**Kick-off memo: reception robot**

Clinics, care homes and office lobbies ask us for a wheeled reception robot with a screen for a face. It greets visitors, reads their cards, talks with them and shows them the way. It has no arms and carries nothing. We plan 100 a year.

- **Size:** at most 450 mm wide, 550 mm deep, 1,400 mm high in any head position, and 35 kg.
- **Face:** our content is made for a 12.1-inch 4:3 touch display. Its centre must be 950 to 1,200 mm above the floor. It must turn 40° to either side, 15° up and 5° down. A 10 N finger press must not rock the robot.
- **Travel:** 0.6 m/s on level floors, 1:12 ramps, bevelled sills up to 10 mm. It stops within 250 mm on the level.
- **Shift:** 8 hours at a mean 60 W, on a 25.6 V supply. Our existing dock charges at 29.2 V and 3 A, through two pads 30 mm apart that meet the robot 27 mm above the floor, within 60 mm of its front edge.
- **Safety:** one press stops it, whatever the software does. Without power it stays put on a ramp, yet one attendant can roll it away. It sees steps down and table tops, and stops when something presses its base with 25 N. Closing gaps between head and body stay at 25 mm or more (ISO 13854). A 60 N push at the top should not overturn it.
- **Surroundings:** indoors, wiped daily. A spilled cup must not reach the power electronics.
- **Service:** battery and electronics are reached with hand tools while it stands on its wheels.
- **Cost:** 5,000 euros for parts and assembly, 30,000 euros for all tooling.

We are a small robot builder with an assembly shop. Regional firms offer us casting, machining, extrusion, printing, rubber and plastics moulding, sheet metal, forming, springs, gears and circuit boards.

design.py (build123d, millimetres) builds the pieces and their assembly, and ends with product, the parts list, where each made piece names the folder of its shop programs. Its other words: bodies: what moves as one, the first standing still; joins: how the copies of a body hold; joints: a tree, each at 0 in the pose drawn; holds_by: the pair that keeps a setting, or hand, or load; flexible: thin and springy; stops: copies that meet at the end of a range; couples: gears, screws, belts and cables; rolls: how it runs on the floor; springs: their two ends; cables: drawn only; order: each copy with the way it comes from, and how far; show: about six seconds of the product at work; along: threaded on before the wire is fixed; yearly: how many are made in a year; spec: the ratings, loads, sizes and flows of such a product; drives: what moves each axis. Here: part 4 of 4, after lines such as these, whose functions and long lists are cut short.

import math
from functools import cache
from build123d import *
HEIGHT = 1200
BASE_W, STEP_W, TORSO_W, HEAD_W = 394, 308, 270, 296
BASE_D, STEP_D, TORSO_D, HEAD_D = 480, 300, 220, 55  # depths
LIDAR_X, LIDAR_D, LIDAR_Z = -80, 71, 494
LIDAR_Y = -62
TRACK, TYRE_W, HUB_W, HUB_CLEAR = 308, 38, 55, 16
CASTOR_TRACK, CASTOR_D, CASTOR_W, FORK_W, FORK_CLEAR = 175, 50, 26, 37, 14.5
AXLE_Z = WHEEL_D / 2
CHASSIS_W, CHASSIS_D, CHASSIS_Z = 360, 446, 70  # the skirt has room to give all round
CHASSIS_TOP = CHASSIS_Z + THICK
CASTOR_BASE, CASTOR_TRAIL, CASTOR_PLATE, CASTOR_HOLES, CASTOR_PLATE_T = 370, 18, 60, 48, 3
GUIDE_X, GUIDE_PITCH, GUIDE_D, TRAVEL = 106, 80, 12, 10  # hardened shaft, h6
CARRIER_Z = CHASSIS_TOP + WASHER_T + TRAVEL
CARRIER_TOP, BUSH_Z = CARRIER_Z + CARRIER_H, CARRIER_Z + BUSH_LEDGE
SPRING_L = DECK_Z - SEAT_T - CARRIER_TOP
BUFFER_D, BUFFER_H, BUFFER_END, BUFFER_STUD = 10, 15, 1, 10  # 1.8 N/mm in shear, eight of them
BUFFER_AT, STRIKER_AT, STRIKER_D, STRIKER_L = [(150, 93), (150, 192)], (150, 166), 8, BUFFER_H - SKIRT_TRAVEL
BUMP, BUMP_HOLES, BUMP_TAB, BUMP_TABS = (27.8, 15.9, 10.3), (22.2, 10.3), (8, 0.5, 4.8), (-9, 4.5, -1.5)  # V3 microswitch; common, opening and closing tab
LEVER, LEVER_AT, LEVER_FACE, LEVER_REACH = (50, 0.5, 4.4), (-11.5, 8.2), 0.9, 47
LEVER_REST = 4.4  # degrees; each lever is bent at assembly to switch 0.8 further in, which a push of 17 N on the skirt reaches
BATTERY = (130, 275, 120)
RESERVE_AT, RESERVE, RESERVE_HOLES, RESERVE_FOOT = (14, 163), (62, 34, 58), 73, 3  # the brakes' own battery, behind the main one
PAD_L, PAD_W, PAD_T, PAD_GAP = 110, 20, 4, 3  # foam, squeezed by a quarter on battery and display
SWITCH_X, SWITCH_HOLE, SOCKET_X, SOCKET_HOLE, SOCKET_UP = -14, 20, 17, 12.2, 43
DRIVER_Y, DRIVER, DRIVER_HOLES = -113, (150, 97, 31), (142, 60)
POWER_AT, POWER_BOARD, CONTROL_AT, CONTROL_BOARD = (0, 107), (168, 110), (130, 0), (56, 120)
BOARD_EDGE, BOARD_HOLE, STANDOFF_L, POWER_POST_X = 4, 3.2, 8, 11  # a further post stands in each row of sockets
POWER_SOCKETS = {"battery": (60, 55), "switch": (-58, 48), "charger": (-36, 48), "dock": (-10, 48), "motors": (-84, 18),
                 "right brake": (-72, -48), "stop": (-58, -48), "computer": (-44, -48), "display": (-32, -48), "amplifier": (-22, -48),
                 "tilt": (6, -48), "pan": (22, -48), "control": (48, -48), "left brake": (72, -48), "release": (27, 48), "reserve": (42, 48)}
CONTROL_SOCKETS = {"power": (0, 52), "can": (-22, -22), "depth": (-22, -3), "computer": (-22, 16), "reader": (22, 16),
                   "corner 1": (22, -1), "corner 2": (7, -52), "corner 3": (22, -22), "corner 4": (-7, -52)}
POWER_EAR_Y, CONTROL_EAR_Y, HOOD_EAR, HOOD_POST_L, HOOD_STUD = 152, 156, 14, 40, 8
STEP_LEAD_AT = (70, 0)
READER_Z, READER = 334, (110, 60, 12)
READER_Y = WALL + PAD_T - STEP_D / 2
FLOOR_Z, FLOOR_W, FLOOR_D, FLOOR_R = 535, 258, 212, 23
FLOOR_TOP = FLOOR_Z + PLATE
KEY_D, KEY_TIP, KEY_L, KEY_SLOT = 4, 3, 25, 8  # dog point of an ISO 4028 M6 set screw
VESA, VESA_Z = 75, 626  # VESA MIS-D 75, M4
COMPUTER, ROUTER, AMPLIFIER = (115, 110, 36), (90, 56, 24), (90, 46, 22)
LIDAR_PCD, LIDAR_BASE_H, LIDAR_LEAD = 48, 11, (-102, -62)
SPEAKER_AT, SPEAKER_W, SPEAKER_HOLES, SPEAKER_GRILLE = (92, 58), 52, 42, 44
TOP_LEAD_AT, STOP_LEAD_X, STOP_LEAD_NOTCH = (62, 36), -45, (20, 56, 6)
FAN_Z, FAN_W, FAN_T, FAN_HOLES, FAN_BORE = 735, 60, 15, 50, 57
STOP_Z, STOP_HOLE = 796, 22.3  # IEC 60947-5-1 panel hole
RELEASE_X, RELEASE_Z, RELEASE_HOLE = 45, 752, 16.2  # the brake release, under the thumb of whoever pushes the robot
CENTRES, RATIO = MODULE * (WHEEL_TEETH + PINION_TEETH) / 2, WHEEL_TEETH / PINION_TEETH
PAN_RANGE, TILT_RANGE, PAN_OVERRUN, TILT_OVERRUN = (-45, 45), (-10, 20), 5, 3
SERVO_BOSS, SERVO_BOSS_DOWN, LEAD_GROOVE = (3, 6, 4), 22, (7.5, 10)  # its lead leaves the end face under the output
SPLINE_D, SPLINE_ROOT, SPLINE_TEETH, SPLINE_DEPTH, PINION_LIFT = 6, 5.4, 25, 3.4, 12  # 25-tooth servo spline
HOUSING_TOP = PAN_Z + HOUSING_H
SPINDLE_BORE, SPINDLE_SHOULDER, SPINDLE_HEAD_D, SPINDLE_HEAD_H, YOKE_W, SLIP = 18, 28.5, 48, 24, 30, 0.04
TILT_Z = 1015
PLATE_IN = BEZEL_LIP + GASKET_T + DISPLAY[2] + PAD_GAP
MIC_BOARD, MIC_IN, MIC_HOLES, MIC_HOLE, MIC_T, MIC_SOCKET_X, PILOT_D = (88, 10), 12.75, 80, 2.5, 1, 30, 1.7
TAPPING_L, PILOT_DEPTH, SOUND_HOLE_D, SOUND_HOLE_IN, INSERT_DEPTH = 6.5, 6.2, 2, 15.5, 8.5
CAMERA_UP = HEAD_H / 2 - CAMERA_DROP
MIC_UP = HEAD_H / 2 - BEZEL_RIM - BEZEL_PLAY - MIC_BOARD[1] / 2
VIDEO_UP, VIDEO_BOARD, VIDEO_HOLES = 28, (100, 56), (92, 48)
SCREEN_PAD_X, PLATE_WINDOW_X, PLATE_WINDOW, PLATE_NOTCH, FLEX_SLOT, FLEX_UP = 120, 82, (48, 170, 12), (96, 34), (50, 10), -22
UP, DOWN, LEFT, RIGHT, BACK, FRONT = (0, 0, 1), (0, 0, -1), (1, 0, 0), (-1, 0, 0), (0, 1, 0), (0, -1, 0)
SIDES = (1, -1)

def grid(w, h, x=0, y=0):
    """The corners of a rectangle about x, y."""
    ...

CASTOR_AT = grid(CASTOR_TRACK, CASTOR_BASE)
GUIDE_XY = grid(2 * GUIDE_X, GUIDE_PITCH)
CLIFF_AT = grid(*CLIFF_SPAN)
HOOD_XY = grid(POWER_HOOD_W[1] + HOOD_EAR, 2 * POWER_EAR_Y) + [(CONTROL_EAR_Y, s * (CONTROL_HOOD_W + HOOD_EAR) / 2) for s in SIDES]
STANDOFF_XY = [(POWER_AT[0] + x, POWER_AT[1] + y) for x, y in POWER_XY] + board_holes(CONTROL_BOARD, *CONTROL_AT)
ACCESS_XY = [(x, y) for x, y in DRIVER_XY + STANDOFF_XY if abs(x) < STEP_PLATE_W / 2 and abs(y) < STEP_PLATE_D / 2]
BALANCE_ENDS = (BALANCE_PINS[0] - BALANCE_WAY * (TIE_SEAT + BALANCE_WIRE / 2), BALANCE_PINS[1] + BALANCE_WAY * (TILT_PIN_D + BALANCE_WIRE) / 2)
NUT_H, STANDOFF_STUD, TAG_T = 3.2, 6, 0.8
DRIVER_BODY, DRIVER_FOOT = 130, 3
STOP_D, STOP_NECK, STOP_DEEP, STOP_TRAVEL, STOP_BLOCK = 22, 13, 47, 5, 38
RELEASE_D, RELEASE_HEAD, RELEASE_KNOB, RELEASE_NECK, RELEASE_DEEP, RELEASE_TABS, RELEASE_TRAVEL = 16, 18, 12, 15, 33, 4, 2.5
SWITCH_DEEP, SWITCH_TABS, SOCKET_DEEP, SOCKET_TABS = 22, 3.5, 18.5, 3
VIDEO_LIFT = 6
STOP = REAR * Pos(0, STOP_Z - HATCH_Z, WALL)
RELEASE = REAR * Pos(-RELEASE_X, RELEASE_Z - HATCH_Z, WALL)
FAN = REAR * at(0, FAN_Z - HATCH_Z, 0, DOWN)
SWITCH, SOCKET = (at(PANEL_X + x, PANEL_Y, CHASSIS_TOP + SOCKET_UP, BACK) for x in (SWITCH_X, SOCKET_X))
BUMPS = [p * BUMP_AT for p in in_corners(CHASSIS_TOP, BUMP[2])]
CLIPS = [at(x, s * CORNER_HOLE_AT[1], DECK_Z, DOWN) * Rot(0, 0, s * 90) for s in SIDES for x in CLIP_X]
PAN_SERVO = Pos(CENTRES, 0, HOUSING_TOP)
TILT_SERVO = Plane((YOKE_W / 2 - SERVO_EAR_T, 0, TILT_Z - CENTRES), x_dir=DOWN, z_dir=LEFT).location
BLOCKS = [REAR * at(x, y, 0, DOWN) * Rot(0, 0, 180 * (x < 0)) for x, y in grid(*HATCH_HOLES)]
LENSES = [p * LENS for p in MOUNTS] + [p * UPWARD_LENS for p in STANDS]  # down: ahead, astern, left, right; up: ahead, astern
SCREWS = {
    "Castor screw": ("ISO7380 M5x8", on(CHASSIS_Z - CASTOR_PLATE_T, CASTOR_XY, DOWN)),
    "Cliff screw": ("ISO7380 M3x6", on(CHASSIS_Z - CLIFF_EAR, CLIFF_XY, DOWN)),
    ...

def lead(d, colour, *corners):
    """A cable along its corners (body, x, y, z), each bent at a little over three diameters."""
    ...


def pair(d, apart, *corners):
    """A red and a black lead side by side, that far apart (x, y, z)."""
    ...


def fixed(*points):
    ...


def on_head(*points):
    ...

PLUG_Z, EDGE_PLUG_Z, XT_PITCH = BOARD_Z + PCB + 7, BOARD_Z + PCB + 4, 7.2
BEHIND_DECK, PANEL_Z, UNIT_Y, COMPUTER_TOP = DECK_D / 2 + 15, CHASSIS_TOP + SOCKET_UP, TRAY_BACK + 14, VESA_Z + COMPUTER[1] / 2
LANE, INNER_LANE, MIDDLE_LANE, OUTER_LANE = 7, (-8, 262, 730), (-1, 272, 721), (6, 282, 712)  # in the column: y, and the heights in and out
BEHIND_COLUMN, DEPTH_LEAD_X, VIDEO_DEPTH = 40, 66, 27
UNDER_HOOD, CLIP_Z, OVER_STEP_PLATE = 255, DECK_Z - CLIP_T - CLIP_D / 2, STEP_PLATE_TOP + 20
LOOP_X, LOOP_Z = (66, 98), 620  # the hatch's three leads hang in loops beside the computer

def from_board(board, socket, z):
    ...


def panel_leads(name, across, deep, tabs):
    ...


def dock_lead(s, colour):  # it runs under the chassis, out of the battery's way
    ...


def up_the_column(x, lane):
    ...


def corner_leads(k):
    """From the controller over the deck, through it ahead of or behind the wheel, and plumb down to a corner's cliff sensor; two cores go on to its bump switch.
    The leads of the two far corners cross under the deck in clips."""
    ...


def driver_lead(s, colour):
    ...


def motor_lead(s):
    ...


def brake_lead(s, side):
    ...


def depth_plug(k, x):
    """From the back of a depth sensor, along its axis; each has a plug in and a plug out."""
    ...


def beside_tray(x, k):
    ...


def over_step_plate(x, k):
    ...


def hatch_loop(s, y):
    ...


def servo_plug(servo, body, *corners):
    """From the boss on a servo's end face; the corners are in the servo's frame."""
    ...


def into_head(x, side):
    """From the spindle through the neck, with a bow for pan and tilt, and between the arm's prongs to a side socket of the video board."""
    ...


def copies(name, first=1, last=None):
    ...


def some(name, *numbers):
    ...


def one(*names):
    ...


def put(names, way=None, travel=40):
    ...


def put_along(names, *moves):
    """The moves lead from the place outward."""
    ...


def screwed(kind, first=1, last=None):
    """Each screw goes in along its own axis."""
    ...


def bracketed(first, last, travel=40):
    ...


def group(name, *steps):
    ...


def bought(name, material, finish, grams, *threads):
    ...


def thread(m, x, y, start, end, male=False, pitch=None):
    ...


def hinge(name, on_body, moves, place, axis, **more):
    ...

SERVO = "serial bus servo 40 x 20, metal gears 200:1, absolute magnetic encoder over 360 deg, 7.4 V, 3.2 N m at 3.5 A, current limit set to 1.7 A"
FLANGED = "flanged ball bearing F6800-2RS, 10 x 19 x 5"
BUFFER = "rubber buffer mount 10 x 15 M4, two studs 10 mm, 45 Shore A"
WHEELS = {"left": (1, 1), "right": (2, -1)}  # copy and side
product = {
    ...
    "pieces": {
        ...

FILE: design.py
        "Buffer stud": bought(BUFFER, "steel", "zinc steel", 1.5, thread(4, 0, 0, 0, -BUFFER_STUD, True)),
        "Striker": bought("aluminium round spacer M4 x 12, threaded, outside 8", "aluminium", "aluminium", 1.3, thread(4, 0, 0, 0, STRIKER_L)),
        "Servo case": bought(SERVO, "pa6, glass-filled", "black plastic", 64),
        "Servo output": bought(SERVO, "steel", "steel", 1.2, thread(3, 0, 0, PINION_LIFT + SPLINE_DEPTH, PINION_LIFT + SPLINE_DEPTH - 5)),
        "Display": bought("touch display 12.1 inch 4:3 with bonded cover glass, 12 V 7 W", "glass", "#2c2a2c plastic", 680),
        "Video board": bought("display driver board with USB-C input, USB hub and 12 V socket", "FR4", "green plastic", 45, *[thread(3, x, y, 0, VIDEO_LIFT) for x, y in grid(*VIDEO_HOLES)]),
        "Camera": bought("USB camera module 5 MP, 5 V", "FR4", "black plastic", 3),
        "Pan bearing outer ring": {"bought": "BEARING 6805"},
        "Pan bearing inner ring": {"bought": "BEARING 6805"},
        "Tilt bearing outer ring": bought(FLANGED, "bearing steel", "steel", 4.5),
        "Tilt bearing inner ring": bought(FLANGED, "bearing steel", "steel", 2),
        "Pan circlip": {**bought("shaft circlip DIN 471 25 x 1.2", "spring steel", "blackened steel", 1.9), "flexible": True},
        "Tilt circlip": {**bought("shaft circlip DIN 471 10 x 1", "spring steel", "blackened steel", 0.4), "flexible": True},
        "Pan stop pin": bought("hardened dowel pin 5 m6 x 30, steel, ISO 8734", "hardened steel, 60 HRC", "ground steel", 4.6),
        "Tilt stop pin": bought("slotted spring pin ISO 8752 4 x 40", "spring steel", "blackened steel", 2.4),
        "Wheel pin": bought("slotted spring pin ISO 8752 3 x 20", "spring steel", "blackened steel", 0.7),
        "Arm pin": bought("slotted spring pin ISO 8752 3 x 24", "spring steel", "blackened steel", 1),
        "Balance pin": bought("slotted spring pin ISO 8752 4 x 28", "spring steel", "blackened steel", 1.7),
        "Cheek dowel": {"bought": "ISO2338 4x40"},
        "Tilt shim": bought("shim ring 10 x 16 x 0.5, steel, DIN 988", "steel", "steel", 0.5),
        "Key screw": bought("set screw with dog point ISO 4028 M6 x 25", "steel", "blackened steel", 4, thread(6, 0, 0, 1, KEY_L - KEY_TIP, True)),
        "Bush": bought("linear ball bush 12 x 21 x 57, long, 657 N", "bearing steel", "ground steel", 80),
        "Standoff": bought("brass board standoff M3 x 8, male-female", "brass", "brass", 1.8,
                           thread(3, 0, 0, 0, -STANDOFF_STUD, True), thread(3, 0, 0, STANDOFF_L, 2)),
        "Hood post": bought("brass standoff M4 x 40, male-female", "brass", "brass", 14.4,
                            thread(4, 0, 0, 0, -HOOD_STUD, True), thread(4, 0, 0, HOOD_POST_L, HOOD_POST_L - HOOD_STUD)),
        "Cheek tie": bought("brass hexagon spacer M4 x 30, tapped through", "brass", "brass", 8, thread(4, 0, 0, 0, YOKE_W)),
        "Chassis grommet": bought("rubber cable grommet, hole 18, plate 5", "rubber", "black rubber", 1.2),
        "Deck grommet": bought("rubber cable grommet, hole 22, plate 5", "rubber", "black rubber", 1.5),
        "Top plate grommet": bought("rubber cable grommet, hole 18, plate 3", "rubber", "black rubber", 1),
        "Step plate grommet": bought("rubber cable grommet, hole 18, plate 3", "rubber", "black rubber", 1),
        "Access plug": bought("rubber blanking grommet, hole 12, plate 3", "rubber", "black rubber", 0.6),
        "Cable clip": {**bought("nylon P-clip 3 mm, 10 wide, M4, black", "pa6", "black plastic", 0.5), "flexible": True},
        "Column grommet": bought("oval rubber cable grommet, slot 26 x 50, plate 3", "rubber", "black rubber", 2),
        "Solder tag": bought("solder tag M4, bent", "brass", "tin", 0.5),
        "Contact washer": bought("large washer ISO 7093 M4, 12 x 1, brass", "brass", "brass", 0.8),
        "Contact nut": bought("hexagon nut ISO 4032 M4, brass", "brass", "brass", 0.8, thread(4, 0, 0, 0, NUT_H)),
        "Nut": {"bought": "ISO10511 M4"},
        "Clinch nut": {"bought": "CLINCH M4"},
        "Block insert": bought("heat-set insert M4 x 8, for a 5.6 hole", "brass", "brass", 1, thread(4, 0, 0, 0, -8)),
        "Bezel insert": {"bought": "INSERT M3x6"},
        "Tapping screw": {"bought": f"TAPPING 2.2x{TAPPING_L}"},
        **{kind: {"bought": size} for kind, (size, places) in SCREWS.items()},
    },
    "bodies": {
        "base": one("Chassis"),
        "axle": one("Axle beam") + [c for name in ("Wheel carrier", "Axle cap", "Hub motor stator") for c in some(name, 1, 2)]
        + copies("Axle screw") + copies("Beam screw") + copies("Bush", 1, 4),
        **{f"{side} wheel": [f"Hub motor rotor-{k}", f"Tyre-{k}"] for side, (k, s) in WHEELS.items()},
        **{f"castor {part} {k}": [f"Castor {part}-{k}"] for k in range(1, 5) for part in ("fork", "wheel")},
        "lidar head": one("Lidar head"),
        "fan rotor": one("Fan rotor"),
        "stop head": one("Stop button head"),
        "release button": one("Brake release button"),
        **{f"bump lever {k}": [f"Bump switch lever-{k}"] for k in range(1, 5)},
        "rocker": one("Main switch rocker"),
        "pan pinion": one("Servo output", "Pinion", "Pinion screw"),
        "tilt pinion": ["Servo output-2", "Pinion-2", "Pinion screw-2"],
        "neck": one("Pan spindle", "Pan wheel", "Pan circlip", "Inner spacer", "Cheek tie", "Neck cap") + ["Servo case-2"] + copies("Servo screw", 5)
        + [c for name in ("Pan bearing inner ring", "Cheek", "Cheek dowel", "Tilt bearing outer ring") for c in some(name, 1, 2)]
        + copies("Pan wheel screw") + copies("Cheek screw") + copies("Neck cap screw"),
        "head": one("Tilt shaft", "Tilt wheel", "Wheel pin", "Tilt shim", "Tilt circlip", "Tilt arm", "Arm pin", "Tilt stop pin", "Balance pin", "Tilt guard", "Head shell",
                    "Screen plate", "Video board", "Bezel", "Screen gasket", "Display", "Camera", "Microphone board", "Microphone gasket")
        + some("Tilt bearing inner ring", 1, 2) + some("Foam pad", 3, 4) + copies("Guard screw")
        + copies("Bezel insert", 1, 6) + copies("Tapping screw", 1, 4) + copies("Arm screw") + copies("Video screw") + copies("Bezel screw"),
    },
    # Screws into metal go in with medium threadlocker, kept off the ABS; it is not listed as a join
    "joins": [
        *[[f"Bush-{k}", f"Wheel carrier-{(k + 1) // 2}", "glue"] for k in range(1, 5)],  # retaining compound; the ledge takes the blow of the upper stop
        *[[f"Stop washer-{k}", f"Guide post-{1 + (k - 1) % 4}", "press"] for k in range(1, 9)],
        *[[f"Foam pad-{k}", f"Battery strap-{k}", "glue"] for k in (1, 2)],  # all pads are self-adhesive
        *[[f"Foam pad-{k}", "Screen plate-1", "glue"] for k in (3, 4)],
        ["Main switch body-1", "Socket panel-1", "snap"],
        *[[f"Column clamp-{k}", "Column-1", "clamp"] for k in range(1, 5)],
        *[[f"{name} seam strip-{k}", shell, "glue"] for k in (1, 2) for name, shell in (("Base", "Base front shell-1"), ("Step", "Step shell-1"), ("Torso", "Torso front shell-1"))],
        *[[f"Sensor pane-{k}", f"Step shell-{k}", "glue"] for k in (1, 2)],
        *[[f"Shell block-{k}", "Torso rear shell-1", "glue"] for k in range(1, len(BLOCKS) + 1)],
        *[[f"Block insert-{k}", f"Shell block-{k}", "press"] for k in range(1, len(BLOCKS) + 1)],  # knurled, and melted in
        *[[f"Foam pad-{k}", face, "glue"] for k in (5, 6) for face in ("Card reader-1", "Step shell-1")],
        *[[f"Clinch nut-{k}", f"Torso tray-{2 - k % 2}", "press"] for k in range(1, 9)],
        ["Pan bearing inner ring-2", "Pan spindle-1", "press"], *[[f"Cheek dowel-{k}", "Pan spindle-1", "press"] for k in (1, 2)],
        *[[f"Tilt bearing outer ring-{k}", f"Cheek-{k}", "press"] for k in (1, 2)],
        ["Pan stop pin-1", "Pan housing-1", "press"], ["Tilt stop pin-1", "Tilt arm-1", "press"], ["Balance pin-1", "Tilt arm-1", "press"],
        ["Pan circlip-1", "Pan spindle-1", "snap"], ["Tilt circlip-1", "Tilt shaft-1", "snap"],
        ["Wheel pin-1", "Tilt wheel-1", "press"], ["Wheel pin-1", "Tilt shaft-1", "press"],
        ["Arm pin-1", "Tilt arm-1", "press"], ["Arm pin-1", "Tilt shaft-1", "press"],
        *[[f"Bezel insert-{k}", "Bezel-1", "press"] for k in range(1, 7)],  # knurled, and melted in
        ["Microphone gasket-1", "Microphone board-1", "glue"],
        ["Screen gasket-1", "Bezel-1", "glue"], ["Screen gasket-1", "Display-1", "glue"],  # double-sided foam tape, and no seal
    ],
    "joints": [
        {"name": "suspension", "type": "slide", "on": "base", "moves": "axle", "at": [0, 0, CARRIER_Z], "axis": UP, "range": [-TRAVEL, TRAVEL]},
        *[hinge(f"{side} wheel", "axle", f"{side} wheel", (s * TRACK / 2, 0, AXLE_Z), LEFT) for side, (k, s) in WHEELS.items()],
        *[hinge(f"castor swivel {k}", "base", f"castor fork {k}", (x, y, CHASSIS_Z), UP) for k, (x, y) in enumerate(CASTOR_AT, 1)],
        *[hinge(f"castor wheel {k}", f"castor fork {k}", f"castor wheel {k}", (x, y + CASTOR_TRAIL, CASTOR_D / 2), LEFT) for k, (x, y) in enumerate(CASTOR_AT, 1)],
        hinge("pan", "base", "neck", (0, 0, HOUSING_TOP), UP, range=PAN_RANGE),
        hinge("pan servo", "base", "pan pinion", PAN_SERVO.position, UP),
        hinge("tilt", "neck", "head", (0, 0, TILT_Z), RIGHT, range=TILT_RANGE),
        hinge("tilt servo", "neck", "tilt pinion", TILT_SERVO.position, RIGHT),
        hinge("lidar", "base", "lidar head", (LIDAR_X, LIDAR_Y, FLOOR_Z), UP),
        hinge("fan", "base", "fan rotor", FAN.position, BACK),
        hinge("main switch", "base", "rocker", SWITCH.position, RIGHT, range=[0, 20], holds_by=one("Main switch rocker", "Main switch body")),
        {"name": "stop button", "type": "slide", "on": "base", "moves": "stop head", "at": list(STOP.position), "axis": FRONT, "range": [0, STOP_TRAVEL],
         "holds_by": one("Stop button head", "Stop button body")},
        {"name": "brake release", "type": "slide", "on": "base", "moves": "release button", "at": list(RELEASE.position), "axis": FRONT, "range": [0, RELEASE_TRAVEL]},
        # The skirt gives 3 each way on its rubber buffers, and has no joint of its own
        *[hinge(f"bump switch {k}", "base", f"bump lever {k}", (p * Pos(*LEVER_AT, BUMP[2] / 2)).position, -Plane(p).z_dir, range=[0, LEVER_REST]) for k, p in enumerate(BUMPS, 1)],
    ],
    # The stop pins of pan and tilt meet their slots' ends 5 and 3 degrees past each range, so they are not listed
    "stops": [{"joint": "suspension", "at": -TRAVEL, "between": one("Wheel carrier", "Stop washer")}, {"joint": "suspension", "at": TRAVEL, "between": ["Bush-1", "Stop washer-5"]}],
    "springs": [*[{"copy": f"Suspension spring-{k}", "from": ["base", [x, y, CARRIER_TOP + SPRING_L]], "to": ["axle", [x, y, CARRIER_TOP]]} for k, (x, y) in enumerate(GUIDE_XY, 1)],
                {"copy": "Balance spring-1", "from": ["neck", list(BALANCE_ENDS[0])], "to": ["head", list(BALANCE_ENDS[1])]}],
    "couples": [{"follows": "pan servo", "drive": "pan", "ratio": -RATIO, "between": ["Pinion-1", "Pan wheel-1"]},
                {"follows": "tilt servo", "drive": "tilt", "ratio": -RATIO, "between": ["Pinion-2", "Tilt wheel-1"]}],
    # A servo gives a third of its 3.2 N m for good; the spur stage is 3 to 1, so the pan takes 270 of the servo's 360 degrees.
    # At its current limit a servo gives 1.5 N m and then yields to a hand. The balance spring carries the head, which stays put without power.
    # Without power the brakes hold with 57 N; a ramp of 1 in 12 pulls with 26 N. They pitch the robot with 17 N m, and the castors lift at 30.
    "drives": [*[{"joint": f"{side} wheel", "by": [f"Hub motor stator-{k}", f"Hub motor rotor-{k}"], "rated": 2, "peak": 6, "speed": 570, "brake": True} for side, (k, s) in WHEELS.items()],
               {"joint": "pan", "by": ["Servo case-1", "Servo output-1"], "rated": 3, "peak": 4.5, "speed": 60},
               {"joint": "tilt", "by": ["Servo case-2", "Servo output-2"], "rated": 3, "peak": 4.5, "speed": 30},
               {"joint": "lidar", "by": one("Lidar base", "Lidar head"), "rated": 0.01, "peak": 0.02, "speed": 3600},
               {"joint": "fan", "by": one("Fan frame", "Fan rotor"), "rated": 0.002, "peak": 0.004, "speed": 25200}],
    "rolls": {"along": FRONT, "wheels": [[f"{side} wheel", f"Tyre-{k}"] for side, (k, s) in WHEELS.items()] + [[f"castor wheel {k}", f"Castor wheel-{k}"] for k in range(1, 5)]},

    # Supply rails, all from the power board:
    #   25.6 V, 30 A from the battery, behind a 25 A fuse and a shunt, by which the controller counts the charge.
    #   29.2 V, 3 A to charge, from the rear socket or the dock contacts, each behind a fuse and a diode, and each with an input of the controller.
    #   25.6 V, 16 A peak (the driver's set limit) to the wheel driver, through two 30 A relays in series. The first charges the driver through
    #     a resistor, then the second closes; the controller reads the voltage behind them, and so finds a welded contact at each start.
    #   25.6 V, 0.6 A to the two brakes, by the brake leads through the axles: from the stop button, or from the brake release, each through a diode.
    #   12 V, 5 A, by a fuse and a lead each, to computer (2.7 A with router, lidar and fan), video board (0.8 A) and amplifier (0.9 A).
    #   7.4 V, 5 A from behind the relays, by a fuse and a lead each, to the two servos (1.7 A each at most).
    #   5 V, 1 A to the controller board, and from there to cliff sensors, six depth sensors (0.6 A) and card reader.
    # Stop button, by the stop lead: one contact feeds both relay coils and both brakes, so it cuts the drives and applies the brakes at once,
    #   whatever the controller does. The other tells the controller, which keeps them off until it is restarted at the screen.
    #   Main switch, a flat battery and a charger in the rear socket do the same.
    # Brake release, by the release lead: it is fed from the reserve battery, behind a 1 A fuse. While it is held it frees
    #   both brakes and holds both relays off, without the controller. The main battery fills the reserve through a diode and a resistor;
    #   the robot shuts down with a twentieth of its charge left, and the reserve works on.
    # Hub motors and their encoders: wheel driver, by the leads through the axles; the driver is on the controller's CAN.
    # Servos: the controller's serial bus, by the control lead and the two servo leads; they report angle, current and temperature.
    # Cliff sensors and bump switches: controller, by the four corner leads; a switch that opens, or a broken lead, stops the drives.
    # Card reader: controller. Depth sensors: the controller's CAN, by the depth lead, from one to the next.
    # Lidar, fan, router and the amplifier's input: computer. Display, camera and the microphone board's USB: video board, by the USB-C lead.
    # The depth sensors see drops and low obstacles from 120 beyond the skirt ahead and astern, and from 175 beyond its sides; from 0.7 m/s the robot stops in 210.
    # The upward ones see a table top at 720 from 390 before the torso. What lies nearer and lower meets the skirt.
    # A cliff sensor at each corner lies outside the castors, and guards turns on the spot and creeping.
    # The leads of fan, stop button and brake release let the hatch come 200 back, where they are plugged.
    # Leads are tied at the holes in chassis, deck and screen plate, and to the cheek tie; ties and plugs are not drawn
    "cables": [
        *pair(4, (XT_PITCH, 0, 0), *fixed(*[(POWER_SOCKETS["battery"][0], y, EDGE_PLUG_Z) for y in (POWER_AT[1] + POWER_SOCKETS["battery"][1], BEHIND_DECK)],
                                          (40, BEHIND_DECK, 170), (40, BATTERY[1] / 2, 170))),  # battery
        *pair(2, (4, 0, 0), *from_board(POWER_AT, POWER_SOCKETS["reserve"], 254), *fixed(*[(POWER_SOCKETS["reserve"][0], BEHIND_DECK + 6, z) for z in (254, 150)],
                                                                                        *[(25, RESERVE_AT[1], z) for z in (150, CHASSIS_TOP + RESERVE[2])])),  # reserve battery
        *panel_leads("switch", SWITCH_X, SWITCH_DEEP, SWITCH_TABS), *panel_leads("charger", SOCKET_X, SOCKET_DEEP, SOCKET_TABS),
        dock_lead(1, "red"), dock_lead(-1, "black"),
        driver_lead(1, "black"), driver_lead(-1, "red"),
        *[cable for side, (k, s) in WHEELS.items() for cable in (motor_lead(s), brake_lead(s, side))],
        lead(4, "grey", *from_board(POWER_AT, POWER_SOCKETS["control"], UNDER_HOOD), *from_board(CONTROL_AT, CONTROL_SOCKETS["power"], UNDER_HOOD)[::-1]),  # control lead
        lead(3, "blue", *from_board(CONTROL_AT, CONTROL_SOCKETS["can"], 249), *fixed((112, DRIVER_Y, 243), (DRIVER_BODY / 2, DRIVER_Y, 243))),  # CAN
        lead(3, "grey", *from_board(CONTROL_AT, CONTROL_SOCKETS["reader"], UNDER_HOOD), *fixed((86, -12, UNDER_HOOD), (86, -12, 340), *[(116, y, z) for y, z in ((-50, 340), (-50, 280), (-90, 280), (-90, READER_Z))], *[
            (x, READER_Y + READER[2] / 2, READER_Z) for x in (110, READER[0] / 2)])),  # card reader, with a loop to take the step's front half off
        *[cable for k in range(len(CLIFF_AT)) for cable in corner_leads(k)],
        lead(3, "yellow", *from_board(POWER_AT, POWER_SOCKETS["stop"], INNER_LANE[1]), *up_the_column(-LANE, INNER_LANE),
             *fixed((-LANE, 62, INNER_LANE[2]), (-LOOP_X[0], 80, INNER_LANE[2]), *hatch_loop(-1, 80), (-LOOP_X[1], 88, RELEASE_Z),
                    *[(STOP_LEAD_X, y, z) for y, z in ((88, RELEASE_Z), (88, STOP_Z), (66, STOP_Z + 5))], (-STOP_BLOCK / 2, 66, STOP_Z + 5))),  # stop lead
        *[lead(1.4, colour, *from_board(POWER_AT, (POWER_SOCKETS["release"][0] + s, POWER_SOCKETS["release"][1]), UNDER_HOOD), *fixed((14 + s, 62, UNDER_HOOD)),
               *up_the_column(2 + 0.8 * s, (2, MIDDLE_LANE[1] + 4, 703)), *fixed(*[Vector(p) + Vector(0.8, -0.8, 0.8) * s for p in (
                   (2, 36, 703), (22, 60, 703), (LOOP_X[0], 78, 703), *hatch_loop(1, 78), (LOOP_X[1], 64, RELEASE_Z))],
                   *[(RELEASE_X + RELEASE_TABS * (s > 0), y - (s > 0), RELEASE_Z) for y in (64, TORSO_D / 2 - RELEASE_DEEP + 1)]))
          for s, colour in zip(SIDES, ("red", "brown"))],  # release lead
        lead(4, "red", *from_board(POWER_AT, POWER_SOCKETS["computer"], OUTER_LANE[1]), *up_the_column(-LANE, OUTER_LANE),
             *fixed((-LANE, UNIT_Y, OUTER_LANE[2]), (-LANE, UNIT_Y, COMPUTER_TOP))),  # 12 V to the computer
        lead(3, "red", *from_board(POWER_AT, POWER_SOCKETS["amplifier"], MIDDLE_LANE[1]), *up_the_column(-LANE, MIDDLE_LANE),
             *fixed(*[(x, y, MIDDLE_LANE[2]) for x, y in ((-LANE, BEHIND_COLUMN), (-72, BEHIND_COLUMN), (-72, -60))], (-72, -60, 600), (-AMPLIFIER[0] / 2, -60, 600))),  # 12 V to the amplifier
        lead(3, "red", *from_board(POWER_AT, POWER_SOCKETS["display"], 291), *up_the_column(0, (14, 291, 680)), ("base", -4, 3, 750), *into_head(-4, -1)),  # 12 V to the head
        lead(3, "blue", *from_board(CONTROL_AT, CONTROL_SOCKETS["depth"], 250), *fixed(*[(STEP_LEAD_AT[0], -3, z) for z in (250, OVER_STEP_PLATE)]),
             over_step_plate(STEP_LEAD_AT[0] - 10, 4), *depth_plug(4, 2)[::-1]),  # depth lead, to the front upward sensor
        lead(3, "blue", *depth_plug(4, -2), *[over_step_plate(-DEPTH_LEAD_X, k) for k in (4, 5)], *depth_plug(5, 2)[::-1]),  # on to the rear one
        lead(3, "blue", *depth_plug(5, -2), over_step_plate(STEP_LEAD_AT[0] - 10, 5), *fixed(*[(STEP_LEAD_AT[0], 3, z) for z in (OVER_STEP_PLATE, MIDDLE_LANE[1])], (50, 45, MIDDLE_LANE[1])),
             *up_the_column(LANE, MIDDLE_LANE), *fixed(*[(x, BEHIND_COLUMN, z) for x, z in ((LANE, MIDDLE_LANE[2]), (DEPTH_LEAD_X, MIDDLE_LANE[2]), (DEPTH_LEAD_X, beside_tray(0, 1)[3]))]),
             beside_tray(DEPTH_LEAD_X, 1), *depth_plug(1, -2)[::-1]),  # up the column to the rear sensor in the torso's floor
        *[lead(3, "blue", *depth_plug(a, 2), beside_tray(s * DEPTH_LEAD_X, min(a, b)), *depth_plug(b, -2)[::-1]) for a, b, s in ((1, 3, -1), (3, 0, -1), (0, 2, 1))],  # and round to right, front and left
        lead(3.5, "black", *from_board(CONTROL_AT, CONTROL_SOCKETS["computer"], 250), *fixed((88, 26, 250), (76, 36, OUTER_LANE[1]), (50, 45, OUTER_LANE[1])), *up_the_column(LANE, OUTER_LANE),
             *fixed((LANE, UNIT_Y, OUTER_LANE[2]), (LANE, UNIT_Y, COMPUTER_TOP))),  # USB
        lead(1.4, "orange", *from_board(POWER_AT, POWER_SOCKETS["pan"], INNER_LANE[1]), *up_the_column(LANE, INNER_LANE),
             *fixed((LANE, TOP_LEAD_AT[1], INNER_LANE[2]), (*TOP_LEAD_AT, INNER_LANE[2]), (*TOP_LEAD_AT, HOUSING_TOP - SERVO_BOSS_DOWN)),
             *servo_plug(PAN_SERVO, "base", (-6.5, 0), (-6.5, 20))[::-1]),  # pan servo, flat
        lead(1.4, "orange", *from_board(POWER_AT, POWER_SOCKETS["tilt"], INNER_LANE[1]), *up_the_column(0, (-14, INNER_LANE[1], 690)), ("base", 0, -4, 755),
             ("neck", 0, -4, 866), *servo_plug(TILT_SERVO, "neck", (-6.5, 0), (-6.5, -16), (50, -16), (80, -26))[::-1]),  # tilt servo, flat
        lead(4.5, "black", *fixed((2, UNIT_Y + 8, COMPUTER_TOP), (2, UNIT_Y + 8, 736), (2, 3, 736)), *into_head(2, 1)),  # USB-C to the head
        lead(3, "black", *fixed((*LIDAR_LEAD, FLOOR_Z), (*LIDAR_LEAD, 600), (LIDAR_LEAD[0], UNIT_Y, 600), (-COMPUTER[0] / 2, UNIT_Y, 600))),  # lidar
        *[lead(4, colour, *fixed((s * COMPUTER[0] / 2, UNIT_Y, z), (s * 80, UNIT_Y, z), (s * 80, -UNIT_Y, z), (s * unit[0] / 2, -UNIT_Y, z)))
          for s, z, unit, colour in ((-1, VESA_Z + VESA / 2, ROUTER, "blue"), (1, 600, AMPLIFIER, "grey"))],  # router, amplifier
        *[wire for s in SIDES for wire in pair(1.5, (2, 2, 0), *fixed((s * AMPLIFIER[0] / 2, -UNIT_Y, 578), (s * 72, -UNIT_Y, 578), *[
            (s * SPEAKER_AT[0], y, FLOOR_TOP + 12) for y in (0, SPEAKER_AT[1] - 26)]))],  # loudspeakers
        *pair(1.2, (0.7, 1.2, 0.7), *fixed((FAN_W / 2, 100, 718), (LOOP_X[1], 92, 718), *hatch_loop(1, 92)[::-1], (LOOP_X[0], 92, 696), (44, 80, 696), (44, 80, COMPUTER_TOP))),  # fan
        # The face's three leads lie in loops behind the screen plate: they are plugged with the face held 150 off.
        lead(0.6, "orange", *on_head(*[(16, up, depth) for up, depth in ((FLEX_UP, PLATE_IN - PAD_GAP), (FLEX_UP, 46), (70, 46), (70, 38), (-10, 38), (-10, VIDEO_DEPTH),
                                                                         (VIDEO_UP - VIDEO_BOARD[1] / 2, VIDEO_DEPTH))])),  # display's flat cable
        lead(0.5, "orange", *on_head(*[(-6, up, depth) for up, depth in ((CAMERA_UP - 3.5, 9.6), (104, 9.6), (104, 15), (88, 15), (78, 44), (-10, 44), (-10, 36), (66, 36),
                                                                         (66, VIDEO_DEPTH), (VIDEO_UP + VIDEO_BOARD[1] / 2, VIDEO_DEPTH))])),  # camera's flat cable
        lead(3, "black", *on_head((MIC_SOCKET_X, MIC_UP - 2, 15.5), (MIC_SOCKET_X, 91, 15.5), (MIC_SOCKET_X, 78, 42), (MIC_SOCKET_X, -10, 42), (52, -10, 42), (52, 74, 36),
                                  (26, 74, VIDEO_DEPTH), (26, VIDEO_UP + VIDEO_BOARD[1] / 2, VIDEO_DEPTH))),  # microphones' USB, four cores
    ],
    "order": [
        put(one("Chassis")), put(copies("Chassis grommet", 1, 5), UP, 15), *bracketed(9, 10),
        put([f"Castor {part}-{k}" for k in range(1, 5) for part in ("plate", "fork", "wheel")], DOWN), put(copies("Castor screw"), DOWN, 70),
        put(copies("Cliff sensor", 1, 4), DOWN, 70), put(copies("Cliff screw"), DOWN, 70),
        group("dock", put(one("Dock block")), put(some("Dock contact", 1, 2), DOWN), *[put(some(name, 1, 2), UP) for name in ("Contact washer", "Contact nut", "Solder tag", "Nut")]),
        put(["@dock"], DOWN, 70), put(copies("Dock screw"), DOWN, 70),
        put(one("Socket panel"), UP), put(copies("Panel screw"), UP, 80),
        put(one("Charge socket"), BACK), put(one("Charge socket nut"), FRONT), put(one("Main switch body", "Main switch rocker"), BACK),
        *[group(f"strap {k}", put([f"Battery strap-{k}"]), put([f"Foam pad-{k}"], DOWN, 130)) for k in (1, 2)],
        put(one("Battery tray"), UP, 80), put(["@strap 1", "@strap 2"], UP, 80), put(copies("Strap screw"), UP, 140),
        put(one("Reserve battery"), UP, 80), put(copies("Reserve screw"), UP, 80),
        put([f"Bump switch {part}-{k}" for k in range(1, 5) for part in ("body", "lever")], UP), put(copies("Switch screw"), UP),
        put(copies("Buffer rubber", 1, 8) + copies("Buffer stud", 1, 16), UP),
        *[group(f"corner {k}", put([f"Skirt plate-{k}"]), put(some("Bracket", k, k + 4) + [f"Striker-{k}"], DOWN),
                put(some("Bracket screw", 2 * k - 1, 2 * k, 2 * k + 7, 2 * k + 8) + [f"Striker screw-{k}"], UP)) for k in range(1, 5)],
        put([f"@corner {k}" for k in range(1, 5)], UP), put(copies("Nut", 7, 14), UP),
        # The guide posts' screws stay slack until the deck is on and the carriers slide freely.
        put(copies("Guide post", 1, 4) + copies("Post", 1, 4), UP, 140), put(copies("Post screw", 1, 8), DOWN, 90), put(copies("Stop washer", 1, 4), UP, 150),
        *[step for side, (k, s) in WHEELS.items() for step in (
            group(f"{side} drive", put([f"Wheel carrier-{k}"]), put(some("Bush", 2 * k - 1, 2 * k), UP, 60),
                  put([f"{name}-{k}" for name in ("Hub motor stator", "Hub motor rotor", "Tyre")], (s, 0, 0)), put([f"Axle cap-{k}"], DOWN, 70), put(copies("Axle screw", 2 * k - 1, 2 * k), DOWN, 80)),
            put([f"@{side} drive"], UP, 220))],
        put(one("Axle beam"), DOWN, 60), put(copies("Beam screw"), DOWN, 80),
        put(copies("Stop washer", 5, 8), UP, 90), put(copies("Suspension spring", 1, 4), UP, 100), put(copies("Spring seat", 1, 4), UP, 90),
        group("deck", put(one("Deck")), put(copies("Deck grommet", 1, 4), UP, 15), put(copies("Cable clip", 1, len(CLIPS)), DOWN), put(copies("Clip screw"), DOWN),
              put(one("Column clamp"), UP), put(copies("Clamp screw", 1, 3), DOWN), put(one("Column"), UP),
              put(one("Key screw"), RIGHT, 170), put(one("Pinch screw"), LEFT, 190), put(one("Column grommet"), BACK, 30), put(copies("Post", 5, 8), UP), put(copies("Post screw", 17, 20), DOWN)),
        put(["@deck"], UP), put(copies("Post screw", 9, 16), UP, 160),
        put(one("Wheel driver"), FRONT, 160), put(copies("Driver screw"), UP, 160),
        put(copies("Standoff", 1, len(STANDOFF_XY)), UP, 160), put(one("Power board", "Controller board"), UP, 160), put(copies("Board screw"), UP, 160),
        put(copies("Hood post", 1, len(HOOD_XY)), UP, 160), put(some("Power hood", 1, 2) + one("Controller hood"), UP, 160), put(copies("Hood screw"), UP, 160),
        *[group(f"depth {k}", put([holder]), put([f"Depth sensor-{k}"], way), put(some("Tapping screw", 2 * k + 3, 2 * k + 4), way)) for k, (holder, way) in enumerate(
            zip(copies("Sensor mount", 1, 4) + some("Sensor stand", 1, 2), ([round(v, 4) for v in Plane(p).z_dir] for p in LENSES)), 1)],
        group("step plate", put(one("Step plate")), put(one("Step plate grommet") + copies("Access plug", 1, len(ACCESS_XY)), UP, 15), put(["Column clamp-2"], UP), put(copies("Clamp screw", 4, 6), DOWN), *bracketed(11, 14),
              put(["@depth 5", "@depth 6"], UP), put(copies("Mount screw", 9), UP, 60)),
        put(["@step plate"], UP, 430), put(copies("Post screw", 21, 24), UP), put(["Pinch screw-2"], LEFT, 220),
        put(one("Waist cover"), UP, 400),
        group("rear tray", put(one("Torso tray")), put(some("Clinch nut", 1, 3), UP, 15), put(some("Clinch nut", 5, 7), DOWN, 15), put(one("Computer"), BACK), put(copies("Unit screw", 1, 4), FRONT)),
        group("front tray", put(["Torso tray-2"]), put(some("Clinch nut", 2, 4), UP, 15), put(some("Clinch nut", 6, 8), DOWN, 15), put(one("Router", "Amplifier"), FRONT), put(copies("Unit screw", 5, 8), BACK)),
        group("spindle", put(one("Pan spindle")), put(one("Pan wheel"), DOWN, 70), put(copies("Pan wheel screw"), DOWN, 70), put(some("Cheek dowel", 1, 2), LEFT, 60)),
        group("driven cheek", put(one("Cheek")), put(one("Tilt bearing outer ring", "Tilt bearing inner ring"), LEFT), put(["Servo case-2", "Servo output-2"], RIGHT),
              put(copies("Servo screw", 5, 6), RIGHT), put_along(copies("Servo screw", 7), (-10, 0, 0), (0, 0, 40)), put(["Pinion-2"], LEFT), put(["Pinion screw-2"], LEFT), put(one("Cheek tie"), RIGHT), put(["Cheek screw-5"], LEFT)),
        group("plain cheek", put(["Cheek-2"]), put(["Tilt bearing outer ring-2", "Tilt bearing inner ring-2"], RIGHT)),
        group("pan unit", put(one("Pan housing")), put(one("Pan bearing outer ring", "Pan bearing inner ring"), UP), put(one("Bearing spacer"), UP), put(one("Inner spacer"), UP),
              put(["Pan bearing outer ring-2", "Pan bearing inner ring-2"], UP), put(one("Bearing cap"), UP), put(copies("Bearing cap screw"), UP), put(one("Pan stop pin"), UP),
              put(one("Servo case", "Servo output"), FRONT, 60), put(copies("Servo screw", 1, 4), UP), put(["@spindle"], UP, 70), put(one("Pan circlip"), DOWN),
              put(one("Pinion"), UP), put(one("Pinion screw"), UP), put_along(["@driven cheek"], (6, 0, 0), (0, 0, 60)), put(copies("Cheek screw", 1, 4), LEFT, 80),
              put(one("Balance spring"), RIGHT), put(["@plain cheek"], RIGHT), put(copies("Cheek screw", 6), RIGHT)),
        group("top plate", put(one("Torso top plate")), put(one("Top plate grommet"), UP, 15), *bracketed(19, 22), put(["Column clamp-4"], DOWN), put(["@pan unit"], UP), put(copies("Housing screw"), UP, 280)),
        group("torso frame", put(one("Torso floor")), put(["Column clamp-3"], UP), put(copies("Clamp screw", 7, 9), DOWN), *bracketed(15, 18),
              put([f"@depth {k}" for k in range(1, 5)], UP), put(copies("Mount screw", 1, 8), UP),
              put(one("Lidar base", "Lidar head"), DOWN), put(copies("Lidar screw"), UP), put(some("Loudspeaker", 1, 2), UP), put(copies("Speaker screw"), UP, 50),
              put(["@rear tray", "@front tray"], UP, 50), put(copies("Tray screw", 1, 4), DOWN, 60), put(["@top plate"], UP), put(copies("Tray screw", 5), UP)),
        put(["@torso frame"], UP, 300), put(["Key screw-2"], RIGHT, 170), put(some("Pinch screw", 3, 4), LEFT, 220),
        put(["Column grommet-2"], BACK, 90), put(one("Neck cover"), UP, 200),
        # Each gear is meshed with its servo at the middle of its travel and its joint at the middle of its range.
        group("tilt shaft", put(one("Tilt shaft")), put(one("Tilt wheel"), LEFT), put(one("Wheel pin"), UP, 50)),
        put(one("Tilt arm"), UP, 60), put(["@tilt shaft"], LEFT, 90), put(one("Tilt shim"), RIGHT), put(one("Tilt circlip"), RIGHT), put(one("Arm pin"), UP, 60),
        put(one("Tilt stop pin"), RIGHT, 60), put(one("Balance pin"), RIGHT, 60),
        put(one("Tilt guard"), UP, 60), put(copies("Guard screw"), UP, 60),  # it lies over the arm pin
        put(one("Neck cap"), UP, 80), put(copies("Neck cap screw"), UP, 50),
        group("screen plate", put(one("Screen plate")), put(one("Video board"), BACK), put(copies("Video screw"), FRONT), put(some("Foam pad", 3, 4), FRONT)),
        put(one("Head shell"), FRONT, 60), put(["@screen plate"], FRONT), put(copies("Arm screw"), FRONT),
        group("face", put(one("Bezel")), put(copies("Bezel insert", 1, 6), BACK), put(one("Screen gasket"), BACK), put(one("Display"), BACK), put(one("Camera"), BACK),
              put(some("Tapping screw", 1, 2), BACK), put(one("Microphone board"), BACK), put(some("Tapping screw", 3, 4), BACK), put(one("Microphone gasket"), BACK)),
        put(["@face"], FRONT), put(copies("Bezel screw"), BACK, 60),
        # The halves of all three shells, and the battery, go on last and level: they come off the standing robot.
        # The two ribbed covers are rings round the column; each is lifted while the halves close under its collar.
        group("torso front", put(one("Torso front shell")), put(some("Torso seam strip", 1, 2), BACK)),
        *[group(f"block {k}", put([f"Shell block-{k}"]), put([f"Block insert-{k}"], BACK, 20)) for k in range(1, len(BLOCKS) + 1)],
        group("torso rear", put(one("Torso rear shell")), put([f"@block {k}" for k in range(1, len(BLOCKS) + 1)], FRONT, 120)),
        put(["@torso front"], FRONT, 140), put(["@torso rear"], BACK, 140), *screwed("Shell screw", 5),
        group("hatch", put(one("Hatch")), put(one("Fan frame", "Fan rotor"), FRONT), put(copies("Fan screw"), BACK), put(copies("Nut", 3, 6), FRONT),
              put(one("Stop button body", "Stop button head"), BACK), put(one("Stop button nut"), FRONT), put(one("Stop button contacts"), FRONT),
              put(one("Brake release body", "Brake release button"), BACK), put(one("Brake release nut"), FRONT)),
        put(["@hatch"], BACK, 160), put(copies("Hatch screw"), BACK, 120),
        group("step rear", put(["Step shell-2"]), put(["Sensor pane-2"], UP)),
        group("step front", put(one("Step shell")), put(one("Sensor pane"), UP), put(some("Foam pad", 5, 6), BACK, 160), put(one("Card reader"), BACK, 160), put(some("Step seam strip", 1, 2), BACK)),
        put(["@step front"], FRONT, 180), put(["@step rear"], BACK, 180), *screwed("Shell screw", 1, 4),
        put(one("Battery"), FRONT, CHASSIS_D), put(one("Battery keeper"), FRONT, 120), put(copies("Keeper screw"), FRONT, 120),
        group("base front", put(one("Base front shell")), put(some("Base seam strip", 1, 2), BACK)),
        put(["@base front"], FRONT, 270), put(one("Base rear shell"), BACK, 270), *screwed("Skirt screw"),
    ],
    "show": [{"move": {"roll": 500, "lidar": 720}, "seconds": 1.5},
             {"move": {"pan": 40, "tilt": 20, "lidar": 1260}, "seconds": 1},
             {"move": {"pan": -40, "tilt": 10, "lidar": 1980}, "seconds": 1.5},
             {"move": {"pan": 0, "tilt": -10, "lidar": 2520}, "seconds": 1},
             {"move": {"roll": 0, "tilt": 0, "lidar": 3240}, "seconds": 1.5}],
    "spec": {"size": [BASE_W, BASE_D, HEIGHT], "grams": 32000,
             "volts": 25.6, "watts": 60, "run_hours": 8,
             "loads": [{"on": "Display-1", "newtons": 10, "way": BACK}]},
}
